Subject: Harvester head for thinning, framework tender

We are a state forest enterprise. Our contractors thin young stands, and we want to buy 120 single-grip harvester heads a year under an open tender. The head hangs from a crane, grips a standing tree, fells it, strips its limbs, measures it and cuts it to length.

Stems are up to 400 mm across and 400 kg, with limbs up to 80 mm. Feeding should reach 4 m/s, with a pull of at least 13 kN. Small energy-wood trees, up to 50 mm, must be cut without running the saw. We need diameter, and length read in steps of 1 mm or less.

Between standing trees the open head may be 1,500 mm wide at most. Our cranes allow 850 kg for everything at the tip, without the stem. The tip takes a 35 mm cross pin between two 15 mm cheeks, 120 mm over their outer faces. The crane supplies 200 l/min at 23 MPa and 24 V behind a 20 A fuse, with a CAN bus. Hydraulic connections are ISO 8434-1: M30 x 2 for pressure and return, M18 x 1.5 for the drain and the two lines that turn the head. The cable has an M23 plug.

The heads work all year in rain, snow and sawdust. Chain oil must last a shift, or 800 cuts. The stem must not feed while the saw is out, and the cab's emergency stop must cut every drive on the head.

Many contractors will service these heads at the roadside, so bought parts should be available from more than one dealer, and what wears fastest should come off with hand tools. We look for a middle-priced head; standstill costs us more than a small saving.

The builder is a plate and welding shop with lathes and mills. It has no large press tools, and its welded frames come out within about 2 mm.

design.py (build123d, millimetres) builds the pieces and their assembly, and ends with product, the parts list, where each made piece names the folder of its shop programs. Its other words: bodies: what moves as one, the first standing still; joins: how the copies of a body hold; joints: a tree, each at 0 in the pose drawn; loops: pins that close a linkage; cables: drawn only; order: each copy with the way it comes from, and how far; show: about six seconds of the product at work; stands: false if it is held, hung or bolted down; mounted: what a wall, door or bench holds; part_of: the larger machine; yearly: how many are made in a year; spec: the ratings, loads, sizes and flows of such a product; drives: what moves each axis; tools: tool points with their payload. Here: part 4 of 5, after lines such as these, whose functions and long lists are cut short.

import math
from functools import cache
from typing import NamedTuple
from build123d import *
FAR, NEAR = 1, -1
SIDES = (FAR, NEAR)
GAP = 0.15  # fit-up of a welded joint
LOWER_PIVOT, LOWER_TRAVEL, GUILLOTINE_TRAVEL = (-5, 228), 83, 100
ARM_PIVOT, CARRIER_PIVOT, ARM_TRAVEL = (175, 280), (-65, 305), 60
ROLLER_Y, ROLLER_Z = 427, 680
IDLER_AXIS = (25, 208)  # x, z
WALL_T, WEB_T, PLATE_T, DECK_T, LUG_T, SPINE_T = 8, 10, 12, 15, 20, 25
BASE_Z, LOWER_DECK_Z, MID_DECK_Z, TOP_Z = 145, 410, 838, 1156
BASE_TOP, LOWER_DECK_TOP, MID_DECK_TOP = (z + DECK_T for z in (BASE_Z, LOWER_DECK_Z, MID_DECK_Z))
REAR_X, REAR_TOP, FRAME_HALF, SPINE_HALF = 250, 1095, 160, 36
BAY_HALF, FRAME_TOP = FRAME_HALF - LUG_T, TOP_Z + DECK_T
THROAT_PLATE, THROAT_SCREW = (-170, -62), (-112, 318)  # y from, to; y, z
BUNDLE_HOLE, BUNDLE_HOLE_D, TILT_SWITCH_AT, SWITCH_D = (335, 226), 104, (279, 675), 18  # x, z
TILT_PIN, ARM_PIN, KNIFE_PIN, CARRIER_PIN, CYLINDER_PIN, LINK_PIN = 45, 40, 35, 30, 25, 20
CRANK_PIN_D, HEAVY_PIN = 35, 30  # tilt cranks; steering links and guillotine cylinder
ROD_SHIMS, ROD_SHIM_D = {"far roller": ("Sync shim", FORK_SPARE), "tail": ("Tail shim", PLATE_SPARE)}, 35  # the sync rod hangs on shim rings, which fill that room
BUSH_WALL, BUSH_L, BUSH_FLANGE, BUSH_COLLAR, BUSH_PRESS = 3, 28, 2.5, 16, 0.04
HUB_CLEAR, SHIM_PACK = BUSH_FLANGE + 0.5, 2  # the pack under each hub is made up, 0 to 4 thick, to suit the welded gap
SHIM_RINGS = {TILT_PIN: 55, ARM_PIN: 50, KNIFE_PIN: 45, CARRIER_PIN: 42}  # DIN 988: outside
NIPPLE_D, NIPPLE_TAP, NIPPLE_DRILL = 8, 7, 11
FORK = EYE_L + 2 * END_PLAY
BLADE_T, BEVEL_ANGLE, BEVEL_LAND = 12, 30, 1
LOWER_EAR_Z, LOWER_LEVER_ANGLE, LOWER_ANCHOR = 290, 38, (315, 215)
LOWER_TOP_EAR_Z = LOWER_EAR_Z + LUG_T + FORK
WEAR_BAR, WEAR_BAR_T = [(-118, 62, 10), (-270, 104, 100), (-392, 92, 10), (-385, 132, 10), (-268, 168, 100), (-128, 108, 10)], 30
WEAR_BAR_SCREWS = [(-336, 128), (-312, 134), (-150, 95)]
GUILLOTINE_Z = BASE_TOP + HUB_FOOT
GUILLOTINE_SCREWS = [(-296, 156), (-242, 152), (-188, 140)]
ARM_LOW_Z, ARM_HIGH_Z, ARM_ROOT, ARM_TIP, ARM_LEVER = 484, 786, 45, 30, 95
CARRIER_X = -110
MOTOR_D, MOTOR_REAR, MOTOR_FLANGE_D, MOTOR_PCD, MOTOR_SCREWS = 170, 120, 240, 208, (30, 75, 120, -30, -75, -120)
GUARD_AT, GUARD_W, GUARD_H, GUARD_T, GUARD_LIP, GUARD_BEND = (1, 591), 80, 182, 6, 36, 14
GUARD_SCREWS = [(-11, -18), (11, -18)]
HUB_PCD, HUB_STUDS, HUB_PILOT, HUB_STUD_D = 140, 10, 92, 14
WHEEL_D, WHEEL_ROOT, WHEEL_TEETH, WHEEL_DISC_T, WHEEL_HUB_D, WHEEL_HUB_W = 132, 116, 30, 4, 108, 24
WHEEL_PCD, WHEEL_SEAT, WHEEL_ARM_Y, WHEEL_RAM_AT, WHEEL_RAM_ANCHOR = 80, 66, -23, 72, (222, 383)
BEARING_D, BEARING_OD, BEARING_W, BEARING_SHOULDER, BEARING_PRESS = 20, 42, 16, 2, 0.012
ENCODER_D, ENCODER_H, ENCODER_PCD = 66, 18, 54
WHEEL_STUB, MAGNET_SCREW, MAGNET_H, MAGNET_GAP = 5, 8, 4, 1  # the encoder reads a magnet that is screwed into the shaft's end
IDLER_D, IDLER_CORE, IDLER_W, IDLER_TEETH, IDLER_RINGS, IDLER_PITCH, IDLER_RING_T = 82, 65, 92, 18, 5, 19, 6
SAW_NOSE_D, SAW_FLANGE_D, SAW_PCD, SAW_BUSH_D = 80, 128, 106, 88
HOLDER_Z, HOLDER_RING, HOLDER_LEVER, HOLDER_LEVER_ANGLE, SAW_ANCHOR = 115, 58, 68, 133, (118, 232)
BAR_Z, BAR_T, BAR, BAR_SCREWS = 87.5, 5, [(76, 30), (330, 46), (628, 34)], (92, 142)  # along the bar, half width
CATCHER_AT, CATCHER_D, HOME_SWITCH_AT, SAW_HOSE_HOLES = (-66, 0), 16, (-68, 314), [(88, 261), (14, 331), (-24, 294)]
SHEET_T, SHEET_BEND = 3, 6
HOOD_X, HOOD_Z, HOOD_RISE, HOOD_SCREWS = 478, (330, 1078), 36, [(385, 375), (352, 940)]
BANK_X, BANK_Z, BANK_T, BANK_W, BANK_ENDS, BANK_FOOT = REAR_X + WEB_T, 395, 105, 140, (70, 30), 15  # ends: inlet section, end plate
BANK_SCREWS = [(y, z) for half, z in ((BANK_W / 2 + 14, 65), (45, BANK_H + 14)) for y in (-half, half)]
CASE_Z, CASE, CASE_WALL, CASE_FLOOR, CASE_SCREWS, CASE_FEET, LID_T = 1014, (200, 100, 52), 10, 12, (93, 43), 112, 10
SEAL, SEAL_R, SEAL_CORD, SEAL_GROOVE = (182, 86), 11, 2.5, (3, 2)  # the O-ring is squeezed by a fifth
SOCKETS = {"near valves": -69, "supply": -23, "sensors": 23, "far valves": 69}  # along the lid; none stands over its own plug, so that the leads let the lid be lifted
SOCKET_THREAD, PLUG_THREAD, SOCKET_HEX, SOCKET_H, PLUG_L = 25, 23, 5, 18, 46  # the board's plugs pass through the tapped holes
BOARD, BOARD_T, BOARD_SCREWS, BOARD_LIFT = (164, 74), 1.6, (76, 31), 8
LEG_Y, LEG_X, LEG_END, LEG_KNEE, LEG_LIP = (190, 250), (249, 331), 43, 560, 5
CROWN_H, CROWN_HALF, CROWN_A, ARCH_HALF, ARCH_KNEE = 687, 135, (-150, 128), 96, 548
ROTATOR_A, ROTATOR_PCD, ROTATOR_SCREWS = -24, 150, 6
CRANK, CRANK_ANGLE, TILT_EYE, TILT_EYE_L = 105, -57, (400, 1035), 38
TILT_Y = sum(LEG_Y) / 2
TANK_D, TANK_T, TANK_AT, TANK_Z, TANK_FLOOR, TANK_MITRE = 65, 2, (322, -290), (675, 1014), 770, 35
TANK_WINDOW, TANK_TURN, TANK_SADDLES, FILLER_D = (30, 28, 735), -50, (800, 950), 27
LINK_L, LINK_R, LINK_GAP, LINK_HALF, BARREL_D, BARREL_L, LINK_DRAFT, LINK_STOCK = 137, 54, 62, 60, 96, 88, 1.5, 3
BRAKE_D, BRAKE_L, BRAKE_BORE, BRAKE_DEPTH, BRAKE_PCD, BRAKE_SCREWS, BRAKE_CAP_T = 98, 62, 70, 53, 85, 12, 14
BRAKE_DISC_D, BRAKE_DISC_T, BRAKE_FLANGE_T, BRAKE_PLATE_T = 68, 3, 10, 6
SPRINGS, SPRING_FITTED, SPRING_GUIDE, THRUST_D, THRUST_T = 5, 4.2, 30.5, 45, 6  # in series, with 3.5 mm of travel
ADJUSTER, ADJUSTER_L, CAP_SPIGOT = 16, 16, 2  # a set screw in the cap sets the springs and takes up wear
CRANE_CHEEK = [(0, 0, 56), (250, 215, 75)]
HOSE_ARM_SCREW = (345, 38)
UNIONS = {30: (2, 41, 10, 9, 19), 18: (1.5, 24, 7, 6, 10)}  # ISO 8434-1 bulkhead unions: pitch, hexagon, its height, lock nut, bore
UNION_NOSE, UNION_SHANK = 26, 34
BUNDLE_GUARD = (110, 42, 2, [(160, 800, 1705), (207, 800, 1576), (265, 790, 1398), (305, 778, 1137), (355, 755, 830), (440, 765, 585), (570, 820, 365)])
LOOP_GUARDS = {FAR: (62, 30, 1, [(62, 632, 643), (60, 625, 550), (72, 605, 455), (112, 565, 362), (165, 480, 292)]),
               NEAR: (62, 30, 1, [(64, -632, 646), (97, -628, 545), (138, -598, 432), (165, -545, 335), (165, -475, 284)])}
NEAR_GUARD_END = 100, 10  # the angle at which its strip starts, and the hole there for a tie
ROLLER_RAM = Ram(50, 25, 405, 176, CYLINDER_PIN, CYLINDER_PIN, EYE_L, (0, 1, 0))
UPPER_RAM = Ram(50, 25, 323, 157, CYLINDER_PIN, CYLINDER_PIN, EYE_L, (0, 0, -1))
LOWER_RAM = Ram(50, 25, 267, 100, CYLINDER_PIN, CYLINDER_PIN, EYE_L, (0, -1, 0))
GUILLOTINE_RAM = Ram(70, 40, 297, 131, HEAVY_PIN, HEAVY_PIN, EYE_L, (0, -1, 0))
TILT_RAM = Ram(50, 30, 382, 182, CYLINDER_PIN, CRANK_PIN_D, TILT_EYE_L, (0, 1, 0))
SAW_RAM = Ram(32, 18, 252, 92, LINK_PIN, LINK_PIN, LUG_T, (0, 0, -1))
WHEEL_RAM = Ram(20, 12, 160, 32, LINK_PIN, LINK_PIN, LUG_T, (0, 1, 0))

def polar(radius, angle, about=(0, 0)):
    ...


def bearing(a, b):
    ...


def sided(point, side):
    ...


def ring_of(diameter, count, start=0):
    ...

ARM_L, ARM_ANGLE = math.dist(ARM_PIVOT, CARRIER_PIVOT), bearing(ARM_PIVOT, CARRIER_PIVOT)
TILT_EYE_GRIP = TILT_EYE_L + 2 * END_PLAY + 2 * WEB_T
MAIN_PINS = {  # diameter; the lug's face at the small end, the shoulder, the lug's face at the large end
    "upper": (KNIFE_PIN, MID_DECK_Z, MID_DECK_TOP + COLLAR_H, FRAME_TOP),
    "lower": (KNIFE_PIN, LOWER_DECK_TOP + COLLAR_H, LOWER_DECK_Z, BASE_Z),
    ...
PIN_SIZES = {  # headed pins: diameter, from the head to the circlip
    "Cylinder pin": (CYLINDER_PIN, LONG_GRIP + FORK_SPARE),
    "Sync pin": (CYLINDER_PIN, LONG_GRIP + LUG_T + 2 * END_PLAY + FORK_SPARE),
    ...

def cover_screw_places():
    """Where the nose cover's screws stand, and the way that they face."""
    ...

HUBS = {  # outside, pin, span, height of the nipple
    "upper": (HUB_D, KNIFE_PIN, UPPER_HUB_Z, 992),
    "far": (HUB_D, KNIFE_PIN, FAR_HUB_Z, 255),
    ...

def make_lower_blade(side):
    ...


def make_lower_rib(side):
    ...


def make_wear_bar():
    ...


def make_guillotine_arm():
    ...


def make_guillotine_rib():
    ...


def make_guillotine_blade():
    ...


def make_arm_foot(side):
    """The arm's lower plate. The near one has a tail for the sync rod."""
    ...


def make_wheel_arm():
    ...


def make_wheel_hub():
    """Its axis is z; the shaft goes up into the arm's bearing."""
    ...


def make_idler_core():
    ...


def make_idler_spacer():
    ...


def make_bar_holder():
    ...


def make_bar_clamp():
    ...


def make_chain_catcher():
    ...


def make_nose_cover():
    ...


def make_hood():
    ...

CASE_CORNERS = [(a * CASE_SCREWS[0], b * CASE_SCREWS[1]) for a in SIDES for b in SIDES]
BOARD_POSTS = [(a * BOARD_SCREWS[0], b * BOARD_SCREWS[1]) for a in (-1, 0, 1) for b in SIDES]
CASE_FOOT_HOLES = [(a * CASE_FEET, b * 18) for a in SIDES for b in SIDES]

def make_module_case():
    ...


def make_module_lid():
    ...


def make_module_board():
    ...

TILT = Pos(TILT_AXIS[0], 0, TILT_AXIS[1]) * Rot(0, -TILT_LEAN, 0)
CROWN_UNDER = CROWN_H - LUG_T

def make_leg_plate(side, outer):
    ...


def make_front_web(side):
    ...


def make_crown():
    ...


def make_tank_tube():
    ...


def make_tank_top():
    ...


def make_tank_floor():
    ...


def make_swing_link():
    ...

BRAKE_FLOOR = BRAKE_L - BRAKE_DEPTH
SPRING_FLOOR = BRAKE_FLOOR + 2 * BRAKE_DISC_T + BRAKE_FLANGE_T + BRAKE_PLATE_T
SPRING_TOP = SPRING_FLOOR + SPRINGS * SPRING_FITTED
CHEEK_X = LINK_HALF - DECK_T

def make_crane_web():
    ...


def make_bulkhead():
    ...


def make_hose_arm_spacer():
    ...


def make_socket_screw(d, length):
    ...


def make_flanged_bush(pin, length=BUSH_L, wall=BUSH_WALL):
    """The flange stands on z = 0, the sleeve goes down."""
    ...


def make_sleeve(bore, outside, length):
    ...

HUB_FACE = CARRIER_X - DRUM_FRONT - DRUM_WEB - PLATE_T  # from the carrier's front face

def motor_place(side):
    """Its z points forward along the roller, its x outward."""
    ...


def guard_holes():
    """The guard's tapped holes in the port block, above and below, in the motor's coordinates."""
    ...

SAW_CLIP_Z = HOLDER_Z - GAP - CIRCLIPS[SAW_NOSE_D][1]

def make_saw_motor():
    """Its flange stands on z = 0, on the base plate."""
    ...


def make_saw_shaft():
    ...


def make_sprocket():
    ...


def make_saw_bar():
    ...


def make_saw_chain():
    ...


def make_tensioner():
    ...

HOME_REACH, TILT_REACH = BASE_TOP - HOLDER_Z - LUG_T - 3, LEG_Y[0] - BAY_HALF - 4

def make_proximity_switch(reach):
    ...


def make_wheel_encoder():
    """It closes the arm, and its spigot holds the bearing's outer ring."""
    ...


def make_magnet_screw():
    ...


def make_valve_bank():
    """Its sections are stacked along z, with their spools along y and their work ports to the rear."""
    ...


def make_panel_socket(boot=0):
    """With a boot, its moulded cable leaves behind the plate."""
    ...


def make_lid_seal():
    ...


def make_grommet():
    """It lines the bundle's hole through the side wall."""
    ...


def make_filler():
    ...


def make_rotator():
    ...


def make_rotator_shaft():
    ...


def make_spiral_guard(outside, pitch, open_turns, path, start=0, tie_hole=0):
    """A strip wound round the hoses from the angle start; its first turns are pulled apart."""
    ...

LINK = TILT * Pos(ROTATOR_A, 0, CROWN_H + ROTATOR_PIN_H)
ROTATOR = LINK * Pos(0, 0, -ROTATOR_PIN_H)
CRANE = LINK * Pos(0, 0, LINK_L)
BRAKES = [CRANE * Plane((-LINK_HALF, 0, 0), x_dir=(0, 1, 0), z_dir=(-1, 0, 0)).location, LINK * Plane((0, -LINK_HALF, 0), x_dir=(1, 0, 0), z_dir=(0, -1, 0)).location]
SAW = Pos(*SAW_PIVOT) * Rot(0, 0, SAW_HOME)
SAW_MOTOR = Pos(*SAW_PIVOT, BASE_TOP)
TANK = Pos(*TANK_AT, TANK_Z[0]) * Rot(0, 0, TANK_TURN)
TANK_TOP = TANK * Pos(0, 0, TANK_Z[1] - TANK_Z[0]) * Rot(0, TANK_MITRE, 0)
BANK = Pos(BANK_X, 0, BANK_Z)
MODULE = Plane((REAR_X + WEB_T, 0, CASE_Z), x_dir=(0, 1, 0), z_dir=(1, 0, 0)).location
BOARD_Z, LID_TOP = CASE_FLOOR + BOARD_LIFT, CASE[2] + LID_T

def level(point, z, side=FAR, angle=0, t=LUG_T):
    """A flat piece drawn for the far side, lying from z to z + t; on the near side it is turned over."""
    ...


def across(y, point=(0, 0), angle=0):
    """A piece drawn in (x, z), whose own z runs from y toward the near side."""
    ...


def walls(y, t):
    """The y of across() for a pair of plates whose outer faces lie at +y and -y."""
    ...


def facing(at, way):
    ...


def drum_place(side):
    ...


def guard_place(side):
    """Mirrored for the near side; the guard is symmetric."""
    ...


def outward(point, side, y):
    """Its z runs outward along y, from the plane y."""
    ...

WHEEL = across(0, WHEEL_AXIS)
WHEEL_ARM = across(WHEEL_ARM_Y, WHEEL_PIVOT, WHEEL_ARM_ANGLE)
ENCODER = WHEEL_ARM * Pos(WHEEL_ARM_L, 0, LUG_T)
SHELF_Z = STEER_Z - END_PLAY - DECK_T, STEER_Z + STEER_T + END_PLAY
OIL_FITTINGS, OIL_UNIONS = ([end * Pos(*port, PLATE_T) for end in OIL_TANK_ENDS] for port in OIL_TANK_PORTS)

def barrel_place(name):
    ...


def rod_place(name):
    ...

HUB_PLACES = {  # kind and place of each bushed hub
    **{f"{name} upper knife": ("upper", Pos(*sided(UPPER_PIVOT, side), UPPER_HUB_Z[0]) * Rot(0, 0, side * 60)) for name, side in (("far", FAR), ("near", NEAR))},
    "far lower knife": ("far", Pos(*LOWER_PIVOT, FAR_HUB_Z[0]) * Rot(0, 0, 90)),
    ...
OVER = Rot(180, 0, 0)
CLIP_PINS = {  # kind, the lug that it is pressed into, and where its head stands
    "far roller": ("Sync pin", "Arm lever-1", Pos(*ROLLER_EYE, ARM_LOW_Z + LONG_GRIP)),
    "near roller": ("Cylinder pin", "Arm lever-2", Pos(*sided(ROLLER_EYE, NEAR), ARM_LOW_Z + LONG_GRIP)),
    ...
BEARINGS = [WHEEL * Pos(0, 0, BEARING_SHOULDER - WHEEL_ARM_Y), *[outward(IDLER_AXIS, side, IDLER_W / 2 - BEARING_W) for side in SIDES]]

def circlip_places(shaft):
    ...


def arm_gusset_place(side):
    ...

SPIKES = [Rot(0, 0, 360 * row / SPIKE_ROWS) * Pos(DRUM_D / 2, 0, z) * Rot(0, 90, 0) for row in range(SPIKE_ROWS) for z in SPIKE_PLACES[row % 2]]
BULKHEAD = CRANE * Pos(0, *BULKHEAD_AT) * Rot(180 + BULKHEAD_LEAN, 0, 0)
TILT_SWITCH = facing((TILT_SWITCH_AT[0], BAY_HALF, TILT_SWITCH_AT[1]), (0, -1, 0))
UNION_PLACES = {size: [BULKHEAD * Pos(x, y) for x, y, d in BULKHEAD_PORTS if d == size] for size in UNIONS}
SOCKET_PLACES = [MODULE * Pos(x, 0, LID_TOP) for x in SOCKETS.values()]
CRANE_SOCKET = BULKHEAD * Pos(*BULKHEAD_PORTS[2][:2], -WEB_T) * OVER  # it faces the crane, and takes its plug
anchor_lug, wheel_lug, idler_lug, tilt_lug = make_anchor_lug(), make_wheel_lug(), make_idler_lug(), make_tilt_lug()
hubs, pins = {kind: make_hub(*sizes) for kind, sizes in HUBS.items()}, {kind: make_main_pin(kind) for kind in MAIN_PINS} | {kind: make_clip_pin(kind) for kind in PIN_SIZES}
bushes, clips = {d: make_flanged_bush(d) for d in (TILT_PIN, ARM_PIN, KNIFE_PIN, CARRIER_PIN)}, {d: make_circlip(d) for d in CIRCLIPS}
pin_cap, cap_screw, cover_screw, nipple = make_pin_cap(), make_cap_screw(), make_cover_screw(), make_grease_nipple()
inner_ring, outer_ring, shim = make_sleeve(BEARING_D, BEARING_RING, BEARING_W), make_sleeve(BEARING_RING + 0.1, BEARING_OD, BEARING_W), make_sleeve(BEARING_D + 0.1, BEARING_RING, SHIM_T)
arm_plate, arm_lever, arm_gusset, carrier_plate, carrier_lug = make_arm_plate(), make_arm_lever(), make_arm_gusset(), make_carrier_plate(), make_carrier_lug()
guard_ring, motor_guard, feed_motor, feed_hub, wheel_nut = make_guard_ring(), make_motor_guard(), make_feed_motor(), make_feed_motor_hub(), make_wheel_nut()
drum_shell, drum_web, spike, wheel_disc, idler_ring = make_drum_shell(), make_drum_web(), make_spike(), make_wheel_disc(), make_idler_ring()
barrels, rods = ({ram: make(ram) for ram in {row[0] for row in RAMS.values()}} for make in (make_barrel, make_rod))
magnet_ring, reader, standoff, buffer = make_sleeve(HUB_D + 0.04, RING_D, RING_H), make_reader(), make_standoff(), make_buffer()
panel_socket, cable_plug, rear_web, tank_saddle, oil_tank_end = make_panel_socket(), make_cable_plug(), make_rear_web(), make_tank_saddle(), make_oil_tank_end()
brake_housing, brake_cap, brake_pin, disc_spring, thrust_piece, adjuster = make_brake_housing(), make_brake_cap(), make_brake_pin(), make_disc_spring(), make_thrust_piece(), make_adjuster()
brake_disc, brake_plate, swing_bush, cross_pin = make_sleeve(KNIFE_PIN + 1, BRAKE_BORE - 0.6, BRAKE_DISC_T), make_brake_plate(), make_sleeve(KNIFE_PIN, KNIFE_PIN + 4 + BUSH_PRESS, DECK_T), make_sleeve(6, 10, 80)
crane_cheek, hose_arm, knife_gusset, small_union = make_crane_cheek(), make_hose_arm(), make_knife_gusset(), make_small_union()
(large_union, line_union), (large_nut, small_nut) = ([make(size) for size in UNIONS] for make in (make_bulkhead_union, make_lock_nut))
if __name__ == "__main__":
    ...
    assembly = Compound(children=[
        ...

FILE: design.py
        HUB_PLACES["far lower knife"][1] * hubs["far"],  # Far lower hub-1
        HUB_PLACES["near lower knife"][1] * hubs["near"],  # Near lower hub-1
        HUB_PLACES["guillotine"][1] * hubs["guillotine"],  # Guillotine hub-1
        Pos(*LOWER_PIVOT) * make_lower_blade(FAR),  # Far lower blade-1
        Pos(*sided(LOWER_PIVOT, NEAR)) * make_lower_blade(NEAR),  # Near lower blade-1
        level(LOWER_PIVOT, LOWER_TOP_EAR_Z) * make_lower_rib(FAR),  # Far lower rib-1
        level(LOWER_PIVOT, LOWER_EAR_Z, NEAR) * make_lower_rib(NEAR),  # Near lower rib-1
        level(LOWER_PIVOT, LOWER_EAR_Z - WEAR_BAR_T, NEAR, t=WEAR_BAR_T) * make_wear_bar(),  # Wear bar-1
        *[Pos(*sided(LOWER_PIVOT, NEAR)) * Pos(x, -y, LOWER_EAR_Z + LUG_T) * make_socket_screw(10, 35) for x, y in WEAR_BAR_SCREWS],  # Wear bar screw
        level(LOWER_PIVOT, GUILLOTINE_Z, NEAR) * make_guillotine_arm(),  # Guillotine arm-1
        Pos(*sided(LOWER_PIVOT, NEAR), GUILLOTINE_Z + LUG_T) * make_guillotine_rib(),  # Guillotine rib-1
        Pos(*sided(LOWER_PIVOT, NEAR), GUILLOTINE_Z + LUG_T) * make_guillotine_blade(),  # Guillotine blade-1
        *[Pos(*sided(LOWER_PIVOT, NEAR)) * Pos(x, -y, GUILLOTINE_Z + LUG_T + BLADE_T) * make_socket_screw(12, 30) for x, y in GUILLOTINE_SCREWS],  # Guillotine screw

        *[HUB_PLACES[f"{name} arm"][1] * hubs["arm"] for name in ("far", "near")],  # Arm tube
        *[level(ARM_PIVOT, ARM_HIGH_Z, side, ARM_ANGLE) * arm_plate for side in SIDES],  # Arm plate
        level(ARM_PIVOT, ARM_LOW_Z, FAR, ARM_ANGLE) * make_arm_foot(FAR),  # Far arm foot-1
        level(ARM_PIVOT, ARM_LOW_Z, NEAR, ARM_ANGLE) * make_arm_foot(NEAR),  # Near arm foot-1
        *[level(ARM_PIVOT, ARM_LOW_Z + LUG_T + FORK, side, ARM_ANGLE) * arm_lever for side in SIDES],  # Arm lever
        *[arm_gusset_place(side) * arm_gusset for side in SIDES],  # Arm gusset
        *[HUB_PLACES[f"{name} carrier"][1] * hubs["carrier"] for name in ("far", "near")],  # Carrier tube
        *[Plane((CARRIER_X + LUG_T * (side == NEAR), side * ROLLER_Y, ROLLER_Z), x_dir=(0, side, 0), z_dir=(side, 0, 0)).location * carrier_plate for side in SIDES],  # Carrier plate
        *[level(CARRIER_PIVOT, z, side, t=DECK_T) * carrier_lug for z in SHELF_Z for side in SIDES],  # Carrier lug
        *[motor_place(side) * guard_ring for side in SIDES],  # Guard ring
        *[motor_place(side) * feed_motor for side in SIDES],  # Feed motor
        *[motor_place(side) * feed_hub for side in SIDES],  # Feed motor hub
        *[motor_place(side) * Pos(*polar(MOTOR_PCD / 2, a)) * make_socket_screw(12, 35) for side in SIDES for a in MOTOR_SCREWS],  # Motor screw
        *[guard_place(side) * motor_guard for side in SIDES],  # Motor guard
        *[guard_place(side) * Pos(x, y, GUARD_T) * make_socket_screw(8, 16) for side in SIDES for x, y in GUARD_SCREWS],  # Guard screw
        *[drum_place(side) * drum_shell for side in SIDES],  # Drum shell
        *[motor_place(side) * Pos(0, 0, HUB_FACE) * drum_web for side in SIDES],  # Drum web
        *[drum_place(side) * place * spike for side in SIDES for place in SPIKES],  # Spike
        *[motor_place(side) * Pos(x, y, HUB_FACE + PLATE_T) * wheel_nut for side in SIDES for x, y in ring_of(HUB_PCD, HUB_STUDS)],  # Wheel nut

        barrel_place("roller") * barrels[ROLLER_RAM],  # Roller cylinder-1
        rod_place("roller") * rods[ROLLER_RAM],  # Roller rod-1
        barrel_place("upper") * barrels[UPPER_RAM],  # Upper cylinder-1
        rod_place("upper") * rods[UPPER_RAM],  # Upper rod-1
        *[barrel_place(name) * barrels[LOWER_RAM] for name in ("far lower", "near lower")],  # Lower cylinder
        *[rod_place(name) * rods[LOWER_RAM] for name in ("far lower", "near lower")],  # Lower rod
        barrel_place("guillotine") * barrels[GUILLOTINE_RAM],  # Guillotine cylinder-1
        rod_place("guillotine") * rods[GUILLOTINE_RAM],  # Guillotine rod-1
        *[barrel_place(name) * barrels[TILT_RAM] for name in ("far tilt", "near tilt")],  # Tilt cylinder
        *[rod_place(name) * rods[TILT_RAM] for name in ("far tilt", "near tilt")],  # Tilt rod
        barrel_place("saw") * barrels[SAW_RAM],  # Saw cylinder-1
        rod_place("saw") * rods[SAW_RAM],  # Saw rod-1
        barrel_place("wheel") * barrels[WHEEL_RAM],  # Wheel cylinder-1
        rod_place("wheel") * rods[WHEEL_RAM],  # Wheel rod-1

        WHEEL_ARM * make_wheel_arm(),  # Wheel arm-1
        WHEEL * make_wheel_hub(),  # Wheel hub-1
        *[WHEEL * Rot(90 - 90 * side, 0, 0) * Pos(0, 0, WHEEL_HUB_W / 2) * wheel_disc for side in SIDES],  # Wheel disc
        *[WHEEL * Rot(90 - 90 * side, 0, 0) * Pos(x, y, WHEEL_HUB_W / 2 + WHEEL_DISC_T) * make_socket_screw(5, 12) for side in SIDES for x, y in ring_of(WHEEL_PCD, 4)],  # Disc screw
        *[place * inner_ring for place in BEARINGS],  # Bearing inner ring
        *[place * outer_ring for place in BEARINGS],  # Bearing outer ring
        ENCODER * make_wheel_encoder(),  # Wheel encoder-1
        BEARINGS[0] * Pos(0, 0, BEARING_W + WHEEL_STUB) * make_magnet_screw(),  # Magnet screw-1
        *[ENCODER * Pos(x, y, 5) * make_socket_screw(4, 16) for x, y in ring_of(ENCODER_PCD, 3, 60)],  # Small screw
        across(IDLER_W / 2, IDLER_AXIS) * make_idler_core(),  # Idler core-1
        across(IDLER_W / 2 - BEARING_W, IDLER_AXIS) * make_idler_spacer(),  # Idler spacer-1
        *[outward(IDLER_AXIS, side, IDLER_W / 2) * shim for side in SIDES],  # Shim
        *[across(IDLER_RING_T / 2 + IDLER_PITCH * (k - IDLER_RINGS // 2), IDLER_AXIS) * idler_ring for k in range(IDLER_RINGS)],  # Idler ring

        SAW_MOTOR * make_saw_motor(),  # Saw motor-1
        SAW_MOTOR * make_saw_shaft(),  # Saw shaft-1
        *[SAW_MOTOR * Pos(x, y, 14) * make_socket_screw(10, 25) for x, y in ring_of(SAW_PCD, 4, 45)],  # Mounting screw
        SAW * Pos(0, 0, HOLDER_Z) * make_bar_holder(),  # Bar holder-1
        SAW * Pos(0, 0, HOLDER_Z + LUG_T) * make_flanged_bush(SAW_NOSE_D, LUG_T, 4),  # Saw bush-1
        SAW * Pos(0, 0, HOLDER_Z + LUG_T + BUSH_FLANGE + GAP) * make_sleeve(SAW_NOSE_D + 0.2, 100, BASE_Z - HOLDER_Z - LUG_T - BUSH_FLANGE - GAP),  # Saw thrust ring-1
        SAW * Pos(0, 0, SAW_CLIP_Z) * clips[SAW_NOSE_D],  # Saw circlip-1
        SAW_MOTOR * Pos(0, 0, BAR_Z - BASE_TOP) * make_sprocket(),  # Sprocket-1
        SAW * Pos(0, 0, BAR_Z - 9.5) * make_sleeve(10.5, 30, 2.5),  # Sprocket washer-1
        SAW * Pos(0, 0, BAR_Z - 9.5) * Rot(180, 0, 0) * make_socket_screw(10, 25),  # Mounting screw
        SAW * Pos(0, 0, BAR_Z + BAR_T / 2) * make_tensioner(),  # Tensioner-1
        SAW * Pos(0, 0, BAR_Z) * make_saw_bar(),  # Saw bar-1
        SAW * Pos(0, 0, BAR_Z) * make_saw_chain(),  # Saw chain-1
        SAW * Pos(0, 0, BAR_Z - BAR_T / 2 - WEB_T) * make_bar_clamp(),  # Bar clamp-1
        SAW * Pos(*CATCHER_AT, BAR_Z - 12) * make_chain_catcher(),  # Chain catcher-1
        *[SAW * Pos(x, 0, z) * Rot(180, 0, 0) * make_socket_screw(10, 55) for x, z in [*[(x, BAR_Z - BAR_T / 2 - WEB_T) for x in BAR_SCREWS], (CATCHER_AT[0], BAR_Z - 12)]],  # Bar screw
        Pos(*HOME_SWITCH_AT, BASE_TOP) * make_proximity_switch(HOME_REACH),  # Home switch-1
        TILT_SWITCH * make_proximity_switch(TILT_REACH),  # Tilt switch-1
        outward(BUNDLE_HOLE, FAR, BAY_HALF) * make_grommet(),  # Grommet-1
        Location() * make_nose_cover(),  # Nose cover-1
        Location() * make_hood(),  # Hood-1
        *[place.location * cover_screw for place in cover_screw_places()],  # Cover screw
        *[outward(p, side, FRAME_HALF + SHEET_T) * cover_screw for side in SIDES for p in HOOD_SCREWS],  # Cover screw
        facing((0, *THROAT_SCREW), (-1, 0, 0)) * cover_screw,  # Cover screw

        BANK * make_valve_bank(),  # Valve bank-1
        *[BANK * facing((BANK_FOOT, y, z), (1, 0, 0)) * make_socket_screw(10, 25) for y, z in BANK_SCREWS],  # Mounting screw
        MODULE * make_module_case(),  # Module case-1
        *[MODULE * Pos(x, y, CASE_FLOOR) * standoff for x, y in BOARD_POSTS],  # Standoff
        MODULE * Pos(0, 0, BOARD_Z) * make_module_board(),  # Module board-1
        *[MODULE * Pos(x, y, BOARD_Z + BOARD_T) * make_socket_screw(3, 6) for x, y in BOARD_POSTS],  # Board screw
        MODULE * Pos(0, 0, CASE[2] - SEAL_GROOVE[1] / 2) * make_lid_seal(),  # Lid seal-1
        MODULE * Pos(0, 0, CASE[2]) * make_module_lid(),  # Module lid-1
        *[MODULE * Pos(x, y, LID_TOP) * make_socket_screw(4, 16) for x, y in CASE_CORNERS],  # Small screw
        *[place * panel_socket for place in SOCKET_PLACES],  # Panel socket
        *[place * Pos(0, 0, SOCKET_H) * cable_plug for place in SOCKET_PLACES],  # Cable plug
        *[MODULE * Pos(x, y, WALL_T) * make_socket_screw(6, 16) for x, y in CASE_FOOT_HOLES],  # M6 screw

        TILT * make_leg_plate(FAR, True),  # Far outer leg plate-1
        TILT * make_leg_plate(NEAR, True),  # Near outer leg plate-1
        TILT * make_leg_plate(FAR, False),  # Far inner leg plate-1
        TILT * make_leg_plate(NEAR, False),  # Near inner leg plate-1
        Location() * make_front_web(FAR),  # Far front web-1
        Location() * make_front_web(NEAR),  # Near front web-1
        *[Plane((LEG_X[1] - WALL_T * (side == NEAR), 0, 0), x_dir=(0, 0, 1), z_dir=(-side, 0, 0)).location * rear_web for side in SIDES],  # Rear web
        TILT * Pos(0, 0, CROWN_UNDER) * make_crown(),  # Crown-1
        *[HUB_PLACES[f"{name} leg"][1] * hubs["leg"] for name in ("far", "near")],  # Leg boss
        *[across(side * TILT_Y + y, TILT_EYE) * tilt_lug for side in SIDES for y in walls(TILT_EYE_GRIP / 2, WEB_T)],  # Tilt lug
        TANK * make_tank_tube(),  # Tank tube-1
        TANK_TOP * make_tank_top(),  # Tank top-1
        TANK * Pos(0, 0, TANK_FLOOR - TANK_Z[0]) * make_tank_floor(),  # Tank floor-1
        *[Pos(*TANK_AT, z) * tank_saddle for z in TANK_SADDLES],  # Tank saddle
        TANK_TOP * Pos(0, 0, PLATE_T) * make_filler(),  # Filler-1
        TANK * Pos(0, 0, TANK_FLOOR - TANK_Z[0]) * Rot(180, 0, 0) * small_union,  # Small union
        *[place * small_union for place in OIL_UNIONS],  # Small union

        TILT * Pos(ROTATOR_A, 0, CROWN_H) * make_rotator_shaft(),  # Rotator shaft-1
        ROTATOR * make_rotator(),  # Rotator-1
        *[TILT * Pos(ROTATOR_A + x, y, CROWN_UNDER) * Rot(180, 0, 0) * make_socket_screw(16, 45) for x, y in ring_of(ROTATOR_PCD, ROTATOR_SCREWS)],  # Rotator screw
        LINK * make_swing_link(),  # Swing link-1
        *[place * brake_housing for place in BRAKES],  # Brake housing
        *[place * Pos(0, 0, BRAKE_FLOOR + z) * brake_disc for place in BRAKES for z in (0, BRAKE_DISC_T + BRAKE_FLANGE_T)],  # Brake disc
        *[place * Pos(0, 0, BRAKE_FLOOR + BRAKE_DISC_T) * brake_pin for place in BRAKES],  # Brake pin
        *[place * Pos(0, 0, BRAKE_FLOOR + 2 * BRAKE_DISC_T + BRAKE_FLANGE_T) * brake_plate for place in BRAKES],  # Brake plate
        *[place * Pos(0, 0, SPRING_FLOOR + (k + k % 2) * SPRING_FITTED) * Rot(180 * (k % 2), 0, 0) * disc_spring for place in BRAKES for k in range(SPRINGS)],  # Disc spring
        *[place * Pos(0, 0, SPRING_TOP) * thrust_piece for place in BRAKES],  # Thrust piece
        *[place * Pos(0, 0, SPRING_TOP + THRUST_T + ADJUSTER_L) * adjuster for place in BRAKES],  # Adjusting screw
        *[place * Pos(0, 0, BRAKE_L) * brake_cap for place in BRAKES],  # Brake cap
        *[place * Pos(x, y, BRAKE_L + BRAKE_CAP_T - 7) * make_socket_screw(6, 16) for place in BRAKES for x, y in ring_of(BRAKE_PCD, BRAKE_SCREWS)],  # M6 screw
        *[place * Pos(0, 0, z) * swing_bush for place, inset in zip(BRAKES, (0, 8)) for z in (-DECK_T - inset, inset - 2 * LINK_HALF)],  # Swing bush
        *[place * facing((-40, 0, -LINK_HALF), (1, 0, 0)) * cross_pin for place in BRAKES],  # Cross pin
        *[CRANE * Plane.YZ.offset(x).location * crane_cheek for x in (-LINK_HALF, CHEEK_X)],  # Crane cheek
        CRANE * Plane((0, *polar(85, bearing(*CRANE_CHEEK))), x_dir=(0, *polar(1, bearing(*CRANE_CHEEK))), z_dir=(0, *polar(1, bearing(*CRANE_CHEEK) - 90))).location * Pos(0, 0, 40) * make_crane_web(),  # Crane web-1
        *[CRANE * Plane.YZ.offset(x).location * hose_arm for x in (-LINK_HALF - WALL_T, LINK_HALF)],  # Hose arm
        CRANE * facing((-LINK_HALF, *HOSE_ARM_SCREW), (1, 0, 0)) * make_hose_arm_spacer(),  # Hose arm spacer-1
        *[CRANE * facing((side * (LINK_HALF + WALL_T), *HOSE_ARM_SCREW), (side, 0, 0)) * make_socket_screw(12, 30) for side in SIDES],  # Hose arm screw
        BULKHEAD * Pos(0, 0, -WEB_T) * make_bulkhead(),  # Bulkhead-1
        *[place * large_union for place in UNION_PLACES[30]],  # Large union
        *[place * line_union for place in UNION_PLACES[18]],  # Line union
        *[place * Pos(0, 0, -WEB_T) * OVER * large_nut for place in UNION_PLACES[30]],  # Large lock nut
        *[place * Pos(0, 0, -WEB_T) * OVER * small_nut for place in UNION_PLACES[18]],  # Small lock nut
        CRANE_SOCKET * make_panel_socket(UNION_NOSE),  # Crane socket-1
        Location() * make_spiral_guard(*BUNDLE_GUARD),  # Bundle guard-1
        Location() * make_spiral_guard(*LOOP_GUARDS[FAR]),  # Far loop guard-1
        Location() * make_spiral_guard(*LOOP_GUARDS[NEAR], *NEAR_GUARD_END),  # Near loop guard-1
    ])


def copies(name, *numbers):
    return [f"{name}-{n}" for n in numbers]


def run_of(name, first, last):
    return copies(name, *range(first, last + 1))


def made(material, finish, *names, **more):
    return {name: {"folder": name.lower().replace(" ", "_"), "material": material, "finish": finish, **more} for name in names}


def bought(text, material, finish, grams, *threads, **more):
    return {"bought": text, "material": material, "finish": finish, "grams": grams, **({"threads": list(threads)} if threads else {}), **more}


def thread(male, d, pitch, at, way, length):
    return {"male": male, "d": d, "pitch": pitch, "from": list(at), "to": list(Vector(at) + Vector(way) * length)}


def ram_pieces(name, ram, barrel_grams, rod_grams, rod_finish="chrome"):
    text = f"hydraulic cylinder {ram.bore}/{ram.rod} x {ram.stroke}, cross tube ends with bronze bushes and grease nipples, 250 bar"
    return {f"{name} cylinder": bought(text, "steel", BLACK, barrel_grams), f"{name} rod": bought(text, "steel, hard chromed", rod_finish, rod_grams)}


GREY, YELLOW, TEAL, BLACK, SLATE, ZINC = "#a6a6b4 paint", "#eaa91c paint", "#1a9db3 paint", "#18171b paint", "#3d4250 paint", "zinc steel"
S355, WEAR, ALLOY, STAINLESS, ALUMINIUM = "structural steel S355", "wear steel 450 HB", "alloy steel 42CrMo4", "stainless steel 304", "aluminium 6061-T6"
ORIGIN, DOWNWARD = (0, 0, 0), (0, 0, -1)
FEED_MOTOR, SAW_MOTOR_NAME = "radial piston wheel motor 398 cm3, 10 studs M14, 400 bar", "bent axis saw motor 19 cm3 with bar nose and chain oil pump, 350 bar"
ROTATOR_NAME, BEARING_NAME = "hydraulic vane motor (crane rotator) 60 kN, 1.8 kN m, 250 bar", "double row ball bearing 3004-2RS, 20 x 42 x 16"

PIECES = {
    **made(S355, GREY, "Box floor", "Box wall", "Base plate", "Nose wall", "Throat plate", "Knife post", "Pin shelf", "Lower deck", "Spine", "Mid deck", "Top plate", "Rear wall", "Far side wall", "Near side wall",
           "Upper web", "Deck gusset", "Link shelf", "Oil tank", "Oil tank end", "Anchor lug", "Guillotine lug", "Wheel lug", "Idler lug", "Ram lug", "Saw lug", "Knife boss", "Knife collar", "Arm boss", "Arm seat", "Tilt boss", "Crank boss", "Far outer leg plate",
           "Near outer leg plate", "Far inner leg plate", "Near inner leg plate", "Far front web", "Near front web", "Rear web", "Crown", "Leg boss", "Tilt lug"),
    **made(WEAR, GREY, "Far deck band", "Near deck band", "Counter blade"),
    **made(S355, YELLOW, "Knife foot", "Top gusset", "Upper hub", "Far lower hub", "Near lower hub", "Hub gusset", "Guillotine hub", "Guillotine arm", "Guillotine rib", "Guillotine ear"),
    **made(WEAR, YELLOW, "Top knife", "Far upper blade", "Near upper blade", "Far lower blade", "Near lower blade", "Far upper rib", "Near upper rib", "Far lower rib", "Near lower rib",
           "Knife gusset", "Cylinder ear", "Link ear"),
    **made("cast steel", YELLOW, "Far shoulder", "Near shoulder"),
    **made(WEAR, BLACK, "Steering link", "Far arm foot", "Near arm foot", "Carrier lug"),
    **made(S355, BLACK, "Sync rod", "Knife link", "Arm tube", "Arm plate", "Arm lever", "Arm gusset", "Carrier tube", "Carrier plate", "Motor guard", "Drum shell",
           "Drum web", "Bar holder"),
    **made(S355, "#b9772a paint", "Guard ring"),
    **made("bolt steel 23MnB4", "#34333b paint", "Spike"),
    **made(WEAR, "#75675c steel", "Guillotine blade", "Wear bar"),
    **made(ALLOY, "steel", "Upper knife pin", "Lower knife pin", "Arm pin", "Carrier pin", "Tilt pin"),
    **made(ALLOY, ZINC, *PIN_SIZES, "Brake pin", "Thrust piece"),  # the bar is sold hardened and tempered
    **made(S355, ZINC, "Pin cap", "Wheel arm", "Wheel hub", "Idler core", "Idler spacer", "Bar clamp", "Chain catcher", "Brake plate"),
    **made(WEAR, ZINC, "Wheel disc", "Idler ring"),
    **made("mild steel S235", TEAL, "Nose cover", "Hood"),
    **made(STAINLESS, "stainless steel", "Tank tube", "Tank top", "Tank floor", "Tank saddle"),
    **made("cast steel", SLATE, "Swing link"),
    **made(S355, SLATE, "Brake housing", "Brake cap", "Crane cheek", "Crane web", "Hose arm", "Hose arm spacer", "Bulkhead"),
    **made(ALUMINIUM, "anodised aluminium", "Module case", "Module lid"),
    **made("FR4", "green", "Module board"),
    **ram_pieces("Roller", ROLLER_RAM, 3700, 2100), **ram_pieces("Upper", UPPER_RAM, 2700, 1800), **ram_pieces("Lower", LOWER_RAM, 2700, 1600, BLACK), **ram_pieces("Guillotine", GUILLOTINE_RAM, 5200, 3700, BLACK),
    **ram_pieces("Tilt", TILT_RAM, 3100, 2300), **ram_pieces("Saw", SAW_RAM, 1200, 600), **ram_pieces("Wheel", WHEEL_RAM, 500, 250),
    "Feed motor": bought(FEED_MOTOR, "ductile iron", BLACK, 22000, *[thread(False, 12, 1.75, (*polar(MOTOR_PCD / 2, a), -LUG_T), DOWNWARD, 18) for a in MOTOR_SCREWS],
                         *[thread(False, 8, 1.25, at, way, 16) for at, way in guard_holes()]),
    "Feed motor hub": bought(FEED_MOTOR, "steel", BLACK, 7000, *[thread(True, HUB_STUD_D, 2, (x, y, HUB_FACE + 30), DOWNWARD, 26) for x, y in ring_of(HUB_PCD, HUB_STUDS)]),
    "Saw motor": bought(SAW_MOTOR_NAME, "cast iron", BLACK, 8500),
    "Saw shaft": bought(SAW_MOTOR_NAME, "steel", "steel", 280, thread(False, 10, 1.5, (0, 0, BAR_Z - 6.8 - BASE_TOP), (0, 0, 1), 24)),
    "Rotator": bought(ROTATOR_NAME, "ductile iron", BLACK, 24000),
    "Rotator shaft": bought(ROTATOR_NAME, "steel", BLACK, 11000, *[thread(False, 16, 2, (x, y, 0), (0, 0, 1), 32) for x, y in ring_of(ROTATOR_PCD, ROTATOR_SCREWS)]),
    "Sprocket": bought("rim sprocket 0.404 inch, 12 teeth, splined", "hardened steel", "steel", 380),
    "Sprocket washer": bought("large washer ISO 7093 M10 x 30", ZINC, ZINC, 12),
    "Saw bar": bought("harvester guide bar 590 mm, 0.404 inch, 2 mm groove", "hardened steel", "steel", 1900),
    "Saw chain": bought("harvester saw chain 0.404 inch, 2 mm gauge", "hardened steel", "blackened steel", 620),
    "Tensioner": bought("bar mount with screw tensioner and oil way for harvester bars", "steel", ZINC, 800),
    "Saw thrust ring": bought("spacer ring 80 x 100 x 7.3", "steel", "steel", 160),
    "Saw bush": bought("flanged bronze bush 80 x 88 x 22.5", "bronze", "bronze", 230),
    "Saw circlip": bought("shaft circlip DIN 471 80 x 2.5, groove 76.5 x 2.65", "spring steel", "blackened steel", 28),
    **{name: bought(f"inductive proximity switch M18 x {reach + 24}, 24 V, IP67", "brass", "nickel", 60, thread(True, SWITCH_D, 1, ORIGIN, DOWNWARD, reach))
       for name, reach in (("Home switch", HOME_REACH), ("Tilt switch", TILT_REACH))},
    "Bundle guard": bought("spiral hose guard 110", "HDPE", "#f0b030 plastic", 560, flexible=True),
    **{f"{name} loop guard": bought("spiral hose guard 63", "HDPE", "#f0b030 plastic", 110, flexible=True) for name in ("Far", "Near")},
    "Knife bush": bought("flanged bronze bush 35 x 41 x 30.5", "bronze", "bronze", 110),
    "Arm bush": bought("flanged bronze bush 40 x 46 x 30.5", "bronze", "bronze", 125),
    "Tilt bush": bought("flanged bronze bush 45 x 51 x 30.5", "bronze", "bronze", 140),
    "Carrier bush": bought("flanged bronze bush 30 x 36 x 30.5", "bronze", "bronze", 95),
    "Steering bush": bought("bronze bush with grease grooves 30 x 36 x 25", "bronze", "bronze", 68),

    **{f"{name} shim": bought(f"pack of shim rings {d} x {SHIM_RINGS[d]} x {SHIM_PACK}, steel, DIN 988", "steel", "steel", 10)
       for name, d in (("Knife", KNIFE_PIN), ("Arm", ARM_PIN), ("Carrier", CARRIER_PIN), ("Tilt", TILT_PIN))},
    "Link bush": bought("wrapped composite bush 20 x 23 x 20", "steel with sintered bronze and PTFE lining", "tin-plated steel", 15),
    "Lever bush": bought("wrapped composite bush 25 x 28 x 20", "steel with sintered bronze and PTFE lining", "tin-plated steel", 19),
    "Swing bush": bought("wrapped composite bush 35 x 39 x 15", "steel with sintered bronze and PTFE lining", "tin-plated steel", 26),
    "Cylinder circlip": bought("shaft circlip DIN 471 25 x 1.2, groove 23.9 x 1.3", "spring steel", "blackened steel", 1.8),
    "Heavy circlip": bought("shaft circlip DIN 471 30 x 1.5, groove 28.6 x 1.6", "spring steel", "blackened steel", 3.3),
    "Crank circlip": bought("shaft circlip DIN 471 35 x 1.5, groove 33 x 1.6", "spring steel", "blackened steel", 4),
    "Link circlip": bought("shaft circlip DIN 471 20 x 1.2, groove 19 x 1.3", "spring steel", "blackened steel", 1.3),
    "Grease nipple": bought("cone-head lubricating nipple, M8 x 1", ZINC, ZINC, 4, thread(True, NIPPLE_D, 1, ORIGIN, DOWNWARD, 5.5)),
    "Buffer": bought("rubber stop buffer 30 x 20, stud M8", "rubber", "black rubber", 35, thread(True, 8, 1.25, ORIGIN, DOWNWARD, 12)),
    "Diameter ring": bought("magnetic pole ring 76, bore 60", "steel", YELLOW, 100),
    "Diameter reader": bought("magnetic reader for pole rings, 24 V, IP67", "aluminium", "black plastic", 45),
    "Shim": bought("shim ring 20 x 28 x 1, steel, DIN 988", "steel", "steel", 2.4),
    **{name: bought(f"pack of shim rings {CYLINDER_PIN} x {ROD_SHIM_D} x {t}, steel, DIN 988", "steel", "steel", round(3.7 * t)) for name, t in ROD_SHIMS.values()},
    "Bearing inner ring": bought(BEARING_NAME, "bearing steel", "steel", 35),
    "Bearing outer ring": bought(BEARING_NAME, "bearing steel", "steel", 60),
    "Wheel encoder": bought("magnetic shaft end encoder, 1024 pulses, 24 V, IP69K", "stainless steel", "stainless steel", 190),
    "Magnet screw": bought("encoder magnet in a stainless hexagon screw M8 x 8, magnetised across", "stainless steel", "stainless steel", 8, thread(True, MAGNET_SCREW, 1.25, ORIGIN, DOWNWARD, 8)),
    "Valve bank": bought("sectional load-sensing proportional valve, 250 bar: inlet with relief and unloading valve, 3 sections 180 l/min, 7 sections 90 l/min, "
                         "closed centre spools, port relief and suction valves, pilot solenoids 24 V 22 W", "ductile iron", BLACK, 52000),
    **{name: bought(f"round connector M23, front-mounted socket M25 x 1.5 with {lead}, IP67", "brass", "nickel", grams,
                    thread(True, SOCKET_THREAD, 1.5, ORIGIN, DOWNWARD, LID_T),
                    *[thread(True, PLUG_THREAD, 1, (0, 0, SOCKET_H), DOWNWARD, 12)] * (name == "Panel socket"))  # the crane socket's mouth takes the crane's own plug
       for name, lead, grams in (("Panel socket", "lead", 55), ("Crane socket", "moulded 13 mm cable", 70))},
    "Cable plug": bought("round connector M23, keyed plug with cable clamp for 13 mm, IP67", "brass", "nickel", 85, thread(False, PLUG_THREAD, 1, (0, 0, -10), (0, 0, 1), 10)),
    "Level switch": bought("oil level switch M27 x 2, 24 V, IP67", "stainless steel", "stainless steel", 140, thread(True, FILLER_D, 2, ORIGIN, DOWNWARD, PLATE_T)),
    "Tank plug": bought("filler plug M27 x 2 with captive seal", "steel", ZINC, 110, thread(True, FILLER_D, 2, ORIGIN, DOWNWARD, PLATE_T)),
    "Lid seal": bought("O-ring 162 x 2.5, NBR", "rubber NBR", "black rubber", 3),
    "Grommet": bought("rubber grommet for a 104 mm hole, 20 mm panel", "rubber NBR", "black rubber", 80),
    "Standoff": bought("hexagon standoff M3 x 8, male and female", "brass", "nickel", 2, thread(True, 3, 0.5, ORIGIN, DOWNWARD, 6), thread(False, 3, 0.5, (0, 0, BOARD_LIFT), DOWNWARD, 6)),
    "Filler": bought("filler and breather plug M27 x 2", "steel", ZINC, 150, thread(True, FILLER_D, 2, ORIGIN, DOWNWARD, PLATE_T)),
    "Small union": bought("hose union M14 x 1.5 with captive seal", "steel", ZINC, 25, thread(True, 14, 1.5, ORIGIN, DOWNWARD, PLATE_T)),
    **{name: row for (size, (pitch, _, _, high, _)), union, nut, grams in zip(UNIONS.items(), ("Large union", "Line union"), ("Large lock nut", "Small lock nut"), ((230, 50), (80, 11))) for name, row in (
        (union, bought(f"bulkhead union ISO 8434-1, M{size} x {pitch} at both ends, 250 bar", "steel", ZINC, grams[0], thread(True, size, pitch, (0, 0, -UNION_SHANK), (0, 0, 1), UNION_SHANK - 2))),
        (nut, bought(f"bulkhead lock nut M{size} x {pitch}", "steel", ZINC, grams[1], thread(False, size, pitch, ORIGIN, (0, 0, 1), high))))},
    "Brake disc": bought("friction disc 69 x 36 x 3", "phenolic friction lining", "#5a4630 plastic", 16),
    "Disc spring": bought("Belleville spring 63 x 31 x 3.5, free height 4.9, 10400 N as fitted", "spring steel", "blackened steel", 65),
    "Cross pin": bought("spring pin ISO 8752 10 x 80", "spring steel", "blackened steel", 31),
    "Adjusting screw": {"bought": f"ISO4026 M{ADJUSTER}x{ADJUSTER_L}", "finish": "blackened steel"},
    "Cap screw": {"bought": "ISO10642 M12x30"},
    "Cover screw": {"bought": "ISO4017 M8x12"},
    "Wheel nut": {"bought": "ISO4032 M14", "finish": BLACK},
    **{name: {"bought": f"ISO4762 M{d}x{length}", **({"finish": "blackened steel"} if dark else {})} for name, d, length, dark in (
        ("Top knife screw", 12, 25, True), ("Reader screw", 5, 35, False), ("Wear bar screw", 10, 35, True), ("Guillotine screw", 12, 30, True), ("Motor screw", 12, 35, True),
        ("Guard screw", 8, 16, False), ("Disc screw", 5, 12, False), ("Small screw", 4, 16, False), ("Mounting screw", 10, 25, False), ("Bar screw", 10, 55, False),
        ("Board screw", 3, 6, False), ("M6 screw", 6, 16, True), ("Rotator screw", 16, 45, False), ("Hose arm screw", 12, 30, False))},
}

NAMES = {FAR: "far", NEAR: "near"}
X, Y, Z = (1, 0, 0), (0, 1, 0), (0, 0, 1)
FRONT, BACK, ABOVE, BELOW = (-1, 0, 0), X, Z, DOWNWARD
PER_DRUM = len(SPIKES)
HUB_NAMES = {TILT_PIN: "Tilt", ARM_PIN: "Arm", KNIFE_PIN: "Knife", CARRIER_PIN: "Carrier"}
RAM_COPIES = {"roller": ("Roller", 1), "upper": ("Upper", 1), "far lower": ("Lower", 1), "near lower": ("Lower", 2), "guillotine": ("Guillotine", 1),
              "far tilt": ("Tilt", 1), "near tilt": ("Tilt", 2), "saw": ("Saw", 1), "wheel": ("Wheel", 1)}


def point(place, *local):
    return [round(v, 3) for v in (place * Pos(*local)).position] if local else [round(v, 3) for v in place.position]


def way_of(place, local=Z):
    return [round(v, 6) for v in (place * Pos(*local)).position - place.position]


def ones(*names):
    return [f"{name}-1" for name in names]


def nth(side, name, each=1):
    """The copies of one side, where the far side's come first."""
    first = 1 + each * (side == NEAR)
    return run_of(name, first, first + each - 1)


def ram_copies(name):
    kind, n = RAM_COPIES[name]
    return [f"{kind} cylinder-{n}", f"{kind} rod-{n}"]


def capped(kind, side):
    """A main pin's two caps, and their screws."""
    first = 4 * list(MAIN_PINS).index(kind) + 1 + 2 * (side == NEAR)
    return copies("Pin cap", first, first + 1), copies("Cap screw", first, first + 1)


def hub_kit(hub):
    """The two bushes of a hub, and its grease nipple."""
    pin = HUBS[HUB_PLACES[hub][0]][1]
    first = 2 * [name for name, (kind, _) in HUB_PLACES.items() if HUBS[kind][1] == pin].index(hub) + 1
    return [*copies(f"{HUB_NAMES[pin]} bush", first, first + 1), f"Grease nipple-{list(HUB_PLACES).index(hub) + 1}"]


def hub_shim(hub):
    pin = HUBS[HUB_PLACES[hub][0]][1]
    return f"{HUB_NAMES[pin]} shim-{[name for name, (kind, _) in HUB_PLACES.items() if HUBS[kind][1] == pin].index(hub) + 1}"


def pin_kit(key):
    """A headed pin, its circlip, and its grease nipple if it has one."""
    kind = CLIP_PINS[key][0]
    shaft = PIN_SIZES[kind][0]
    pins, clips = ([other for other, (its, *_) in CLIP_PINS.items() if its in kinds] for kinds in ([kind], [k for k, (d, _) in PIN_SIZES.items() if d == shaft]))
    clip = {CRANK_PIN_D: "Crank circlip", HEAVY_PIN: "Heavy circlip", CYLINDER_PIN: "Cylinder circlip", LINK_PIN: "Link circlip"}[shaft]
    return [f"{kind}-{pins.index(key) + 1}", f"{clip}-{clips.index(key) + 1}", *[f"Grease nipple-{len(HUB_PLACES) + pins.index(key) + 1}"] * (kind == "Steering pin")]


def rod_shims(key):
    return ones(ROD_SHIMS[key][0]) if key in ROD_SHIMS else []


def brake_kit(n):
    return [*copies("Brake housing", n), *copies("Brake disc", 2 * n - 1, 2 * n), *copies("Brake plate", n), *copies("Thrust piece", n), *copies("Brake cap", n), *copies("Adjusting screw", n),
            *run_of("Disc spring", SPRINGS * (n - 1) + 1, SPRINGS * n), *copies("Swing bush", 2 * n - 1, 2 * n), *run_of("M6 screw", BRAKE_SCREWS * (n - 1) + 5, BRAKE_SCREWS * n + 4)]


# Weldments: each piece, what it is welded to, and the way that it is brought in

WELDMENTS = {
    "frame": [
        ("Base plate-1", [], None), ("Box wall-1", ["Base plate-1"], BELOW), ("Saw lug-1", ["Box wall-1"], BELOW), ("Box floor-1", ["Box wall-1"], BELOW),
        ("Nose wall-1", ["Base plate-1"], ABOVE), ("Throat plate-1", ["Base plate-1"], ABOVE), ("Pin shelf-1", ["Throat plate-1"], ABOVE),
        ("Knife post-1", ["Base plate-1", "Pin shelf-1"], ABOVE), ("Rear wall-1", ["Base plate-1"], ABOVE), ("Ram lug-1", ["Rear wall-1"], ABOVE),
        *[(piece, ["Base plate-1"], ABOVE) for piece in (*copies("Idler lug", 1, 2), "Counter blade-1")],
        ("Lower deck-1", ["Rear wall-1", "Nose wall-1", "Throat plate-1", "Knife post-1"], ABOVE),
        *[(f"{name} side wall-1", ["Rear wall-1", "Base plate-1"], BACK) for name in ("Far", "Near")],
        *[(f"Anchor lug-{n}", ["Far side wall-1" if n < 3 else "Near side wall-1"], (0, FAR if n < 3 else NEAR, 0)) for n in range(1, 5)],
        *[(lug, ["Near side wall-1"], (0, NEAR, 0)) for lug in copies("Guillotine lug", 1, 2)],
        *[(piece, ["Lower deck-1"], ABOVE) for piece in (*copies("Wheel lug", 1, 2), *copies("Knife collar", 3, 4), *copies("Arm seat", 1, 2))],
        *[(shelf, ["Rear wall-1"], FRONT) for shelf in copies("Link shelf", 1, 2)],
        ("Oil tank-1", ["Rear wall-1", "Link shelf-1"], FRONT), *[(f"Oil tank end-{n}", ["Oil tank-1"], (0, side, 0)) for n, side in enumerate(SIDES, 1)],
        ("Mid deck-1", ["Rear wall-1"], FRONT), ("Spine-1", ["Lower deck-1", "Mid deck-1"], FRONT),
        *[(boss, ["Mid deck-1"], FRONT) for boss in copies("Arm boss", 1, 2)],
        *[(f"{name} deck band-1", ["Mid deck-1"], (-1, side, 0)) for name, side in (("Far", FAR), ("Near", NEAR))],
        *[(collar, ["Mid deck-1"], ABOVE) for collar in copies("Knife collar", 1, 2)],
        *[(f"Upper web-{n}", ["Mid deck-1", "Rear wall-1"], ABOVE) for n in (1, 2)],
        *[(f"Deck gusset-{n}", ["Mid deck-1", f"Upper web-{n}"], ABOVE) for n in (1, 2)],
        ("Top plate-1", ["Spine-1", *copies("Upper web", 1, 2)], ABOVE),
        *[(f"Knife boss-{n}", ["Top plate-1"], (0, side, 0)) for n, side in enumerate(SIDES, 1)],
        *[(boss, [f"{NAMES[side].title()} side wall-1"], (0, side, 0)) for n, side in enumerate(SIDES, 1) for boss in (f"Tilt boss-{n}", f"Crank boss-{n}")]],
    "top knife": [("Knife foot-1", [], None), ("Top knife-1", ["Knife foot-1"], ABOVE), *[(gusset, ["Knife foot-1", "Top knife-1"], BACK) for gusset in copies("Top gusset", 1, 2)]],
    "far upper knife": [
        ("Upper hub-1", [], None), ("Far upper rib-1", ["Upper hub-1"], BELOW), ("Far shoulder-1", ["Far upper rib-1", "Upper hub-1"], ABOVE),
        ("Far upper blade-1", ["Far upper rib-1", "Far shoulder-1"], ABOVE), ("Hub gusset-1", ["Far shoulder-1", "Upper hub-1"], ABOVE),
        ("Cylinder ear-1", ["Upper hub-1", "Hub gusset-1"], ABOVE), ("Cylinder ear-2", ["Upper hub-1"], ABOVE)],
    "near upper knife": [
        ("Upper hub-2", [], None), ("Near upper rib-1", ["Upper hub-2"], ABOVE), ("Near shoulder-1", ["Near upper rib-1", "Upper hub-2"], ABOVE),
        ("Near upper blade-1", ["Near upper rib-1", "Near shoulder-1"], ABOVE), ("Cylinder ear-3", ["Upper hub-2"], ABOVE),
        ("Knife gusset-1", ["Near upper rib-1", "Upper hub-2"], BELOW), ("Link ear-1", ["Upper hub-2"], BELOW)],
    "far lower knife": [
        ("Far lower hub-1", [], None), ("Cylinder ear-4", ["Far lower hub-1"], ABOVE), ("Far lower rib-1", ["Far lower hub-1"], ABOVE),
        ("Far lower blade-1", ["Far lower rib-1", "Far lower hub-1"], (-1, -1, 0))],
    "near lower knife": [
        ("Near lower hub-1", [], None), ("Near lower rib-1", ["Near lower hub-1"], BELOW), ("Near lower blade-1", ["Near lower rib-1"], ABOVE),
        ("Knife gusset-2", ["Near lower rib-1", "Near lower hub-1"], ABOVE), ("Cylinder ear-5", ["Near lower hub-1"], ABOVE)],
    "guillotine": [
        ("Guillotine hub-1", [], None), ("Guillotine arm-1", ["Guillotine hub-1"], BELOW), ("Guillotine rib-1", ["Guillotine arm-1"], ABOVE), ("Guillotine ear-1", ["Guillotine hub-1"], ABOVE)],
    **{f"{NAMES[side]} arm": [
        (f"Arm tube-{n}", [], None), (f"{NAMES[side].title()} arm foot-1", [f"Arm tube-{n}"], BELOW), (f"Arm gusset-{n}", [f"{NAMES[side].title()} arm foot-1"], ABOVE),
        (f"Arm lever-{n}", [f"Arm tube-{n}", f"Arm gusset-{n}"], ABOVE), (f"Arm plate-{n}", [f"Arm tube-{n}"], ABOVE)] for n, side in enumerate(SIDES, 1)},
    **{f"{NAMES[side]} carrier": [
        (f"Carrier tube-{n}", [], None), *[(lug, [f"Carrier tube-{n}"], ABOVE) for lug in copies("Carrier lug", n, n + 2)], (f"Carrier plate-{n}", [f"Carrier tube-{n}", *copies("Carrier lug", n, n + 2)], FRONT),
        (f"Guard ring-{n}", [f"Carrier plate-{n}"], FRONT)] for n, side in enumerate(SIDES, 1)},
    **{f"{NAMES[side]} roller": [
        (f"Drum shell-{n}", [], None), (f"Drum web-{n}", [f"Drum shell-{n}"], FRONT),
        *[(spike, [f"Drum shell-{n}"], way_of(drum_place(side) * place)) for spike, place in zip(nth(side, "Spike", PER_DRUM), SPIKES)]] for n, side in enumerate(SIDES, 1)},
    "idler": [("Idler core-1", [], None), *[(f"Idler ring-{n}", ["Idler core-1"], Y) for n in range(1, IDLER_RINGS + 1)]],
    "tilt frame": [
        ("Crown-1", [], None),
        *[row for n, (name, side) in enumerate((("Far", FAR), ("Near", NEAR)), 1) for row in (
            (f"{name} inner leg plate-1", ["Crown-1"], (0, side, -1)), (f"{name} front web-1", [f"{name} inner leg plate-1"], (0, side, 0)),
            (f"Rear web-{n}", [f"{name} inner leg plate-1"], (0, side, 0)), (f"{name} outer leg plate-1", ["Crown-1", f"{name} front web-1", f"Rear web-{n}"], (0, side, 0)),
            (f"Leg boss-{n}", [f"{name} inner leg plate-1", f"{name} outer leg plate-1"], (0, side, 0)),
            *[(lug, [f"{name} {plate} leg plate-1"], BACK) for lug, plate in zip(nth(side, "Tilt lug", 2)[::side], ("outer", "inner"))])],
        *[(saddle, ["Near outer leg plate-1"], (0, NEAR, 0)) for saddle in copies("Tank saddle", 1, 2)],
        ("Tank tube-1", copies("Tank saddle", 1, 2), (0, NEAR, 0)), ("Tank floor-1", ["Tank tube-1"], ABOVE), ("Tank top-1", ["Tank tube-1"], ABOVE)],
    "link": [("Swing link-1", [], None), ("Brake housing-2", ["Swing link-1"], (0, NEAR, 0))],
    "crane": [
        ("Crane web-1", [], None),
        *[row for n, side in ((1, -1), (2, 1)) for row in (
            (f"Crane cheek-{n}", ["Crane web-1"], way_of(CRANE, (side, 0, 0))), (f"Hose arm-{n}", [f"Crane cheek-{n}"], way_of(CRANE, (side, 0, 0))))],
        ("Bulkhead-1", copies("Hose arm", 1, 2), Y), ("Brake housing-1", ["Crane cheek-1"], way_of(BRAKES[0]))],
}
HUB_COPIES = {hub: WELDMENTS[hub][0][0] for hub in HUB_PLACES if hub in WELDMENTS} | {"far leg": "Leg boss-1", "near leg": "Leg boss-2"}
WHEEL_CLIP = f"Link circlip-{len(circlip_places(LINK_PIN)) + 1}"
PRESSED = [
    *[(bush, copy) for hub, copy in HUB_COPIES.items() for bush in hub_kit(hub)[:2]],
    *zip(run_of("Steering bush", 1, 4), copies("Steering link", 1, 1, 2, 2)), ("Link bush-1", "Wheel arm-1"),
    *zip(run_of("Lever bush", 1, 4), ones("Sync rod", "Sync rod", "Knife link", "Knife link")),
    *zip(run_of("Swing bush", 1, 4), [*copies("Crane cheek", 1, 2), *copies("Swing link", 1, 1)]),
    ("Cross pin-1", "Swing link-1"), ("Cross pin-1", "Brake pin-1"), ("Cross pin-2", "Rotator-1"), ("Cross pin-2", "Brake pin-2"),
    ("Saw bush-1", "Bar holder-1"), ("Bearing inner ring-1", "Wheel hub-1"), *[(ring, "Idler core-1") for ring in copies("Bearing outer ring", 2, 3)],
    *[(pin_kit(key)[0], lug) for key, (_, lug, _) in CLIP_PINS.items()],
]
CLIPPED = [*[pin_kit(key)[1::-1] for key in CLIP_PINS], (WHEEL_CLIP, "Wheel hub-1"), ("Saw circlip-1", "Saw motor-1")]
BULKHEAD_FITTINGS = [*copies("Large union", 1, 2), *run_of("Line union", 1, 3)]
LOCK_NUTS = [*copies("Large lock nut", 1, 2), *run_of("Small lock nut", 1, 3)]
OIL_TANK_FITTINGS = [["Level switch-1", "Small union-2"], ["Tank plug-1", "Small union-3"]]

BODIES = {
    "crane": [*brake_kit(1), *ones("Hose arm spacer", "Bundle guard", "Crane socket"), *copies("Hose arm screw", 1, 2), *BULKHEAD_FITTINGS, *LOCK_NUTS],
    "link": [*brake_kit(2), *ones("Brake pin", "Cross pin")],
    "rotator": ["Rotator-1", "Brake pin-2", "Cross pin-2"],
    "tilt frame": [*ones("Rotator shaft", "Filler", "Small union"), *run_of("Rotator screw", 1, ROTATOR_SCREWS), *hub_kit("far leg"), *hub_kit("near leg")],
    "frame": [
        *[piece for piece, *_ in WELDMENTS["top knife"]], *run_of("Top knife screw", 1, 4), *copies("Buffer", 1, 2), *copies("Bearing inner ring", 2, 3), *copies("Shim", 1, 2),
        *[piece for side in SIDES for kind, name in (("upper", "Upper knife"), ("lower", "Lower knife"), ("arm", "Arm"), ("tilt", "Tilt")) for piece in sum(capped(kind, side), nth(side, f"{name} pin"))],
        *copies("Diameter reader", 1, 2), *run_of("Reader screw", 1, 4), *run_of("Mounting screw", 1, 4), *run_of("Mounting screw", 6, 9), *run_of("Cover screw", 1, 9),
        *ones("Idler spacer", "Saw motor", "Saw thrust ring", "Saw circlip", "Home switch", "Tilt switch", "Nose cover", "Hood", "Valve bank", "Module case", "Module board", "Lid seal", "Module lid", "Grommet"),
        *sum(OIL_TANK_FITTINGS, []), *[hub_shim(hub) for hub in HUB_PLACES if "carrier" not in hub], *run_of("Standoff", 1, len(BOARD_POSTS)), *run_of("Board screw", 1, len(BOARD_POSTS)), *run_of("Small screw", 4, 7),
        *run_of("Panel socket", 1, len(SOCKETS)), *run_of("Cable plug", 1, len(SOCKETS)), *run_of("M6 screw", 1, 4)],
    "far upper knife": ["Diameter ring-1"], "near upper knife": ["Diameter ring-2"], "far lower knife": [],
    "near lower knife": ["Wear bar-1", *run_of("Wear bar screw", 1, 3)],
    "guillotine": ["Guillotine blade-1", *run_of("Guillotine screw", 1, 3)],
    **{f"{name} arm": sum(capped("carrier", side), [*nth(side, "Carrier pin"), hub_shim(f"{name} carrier")]) for side, name in NAMES.items()},
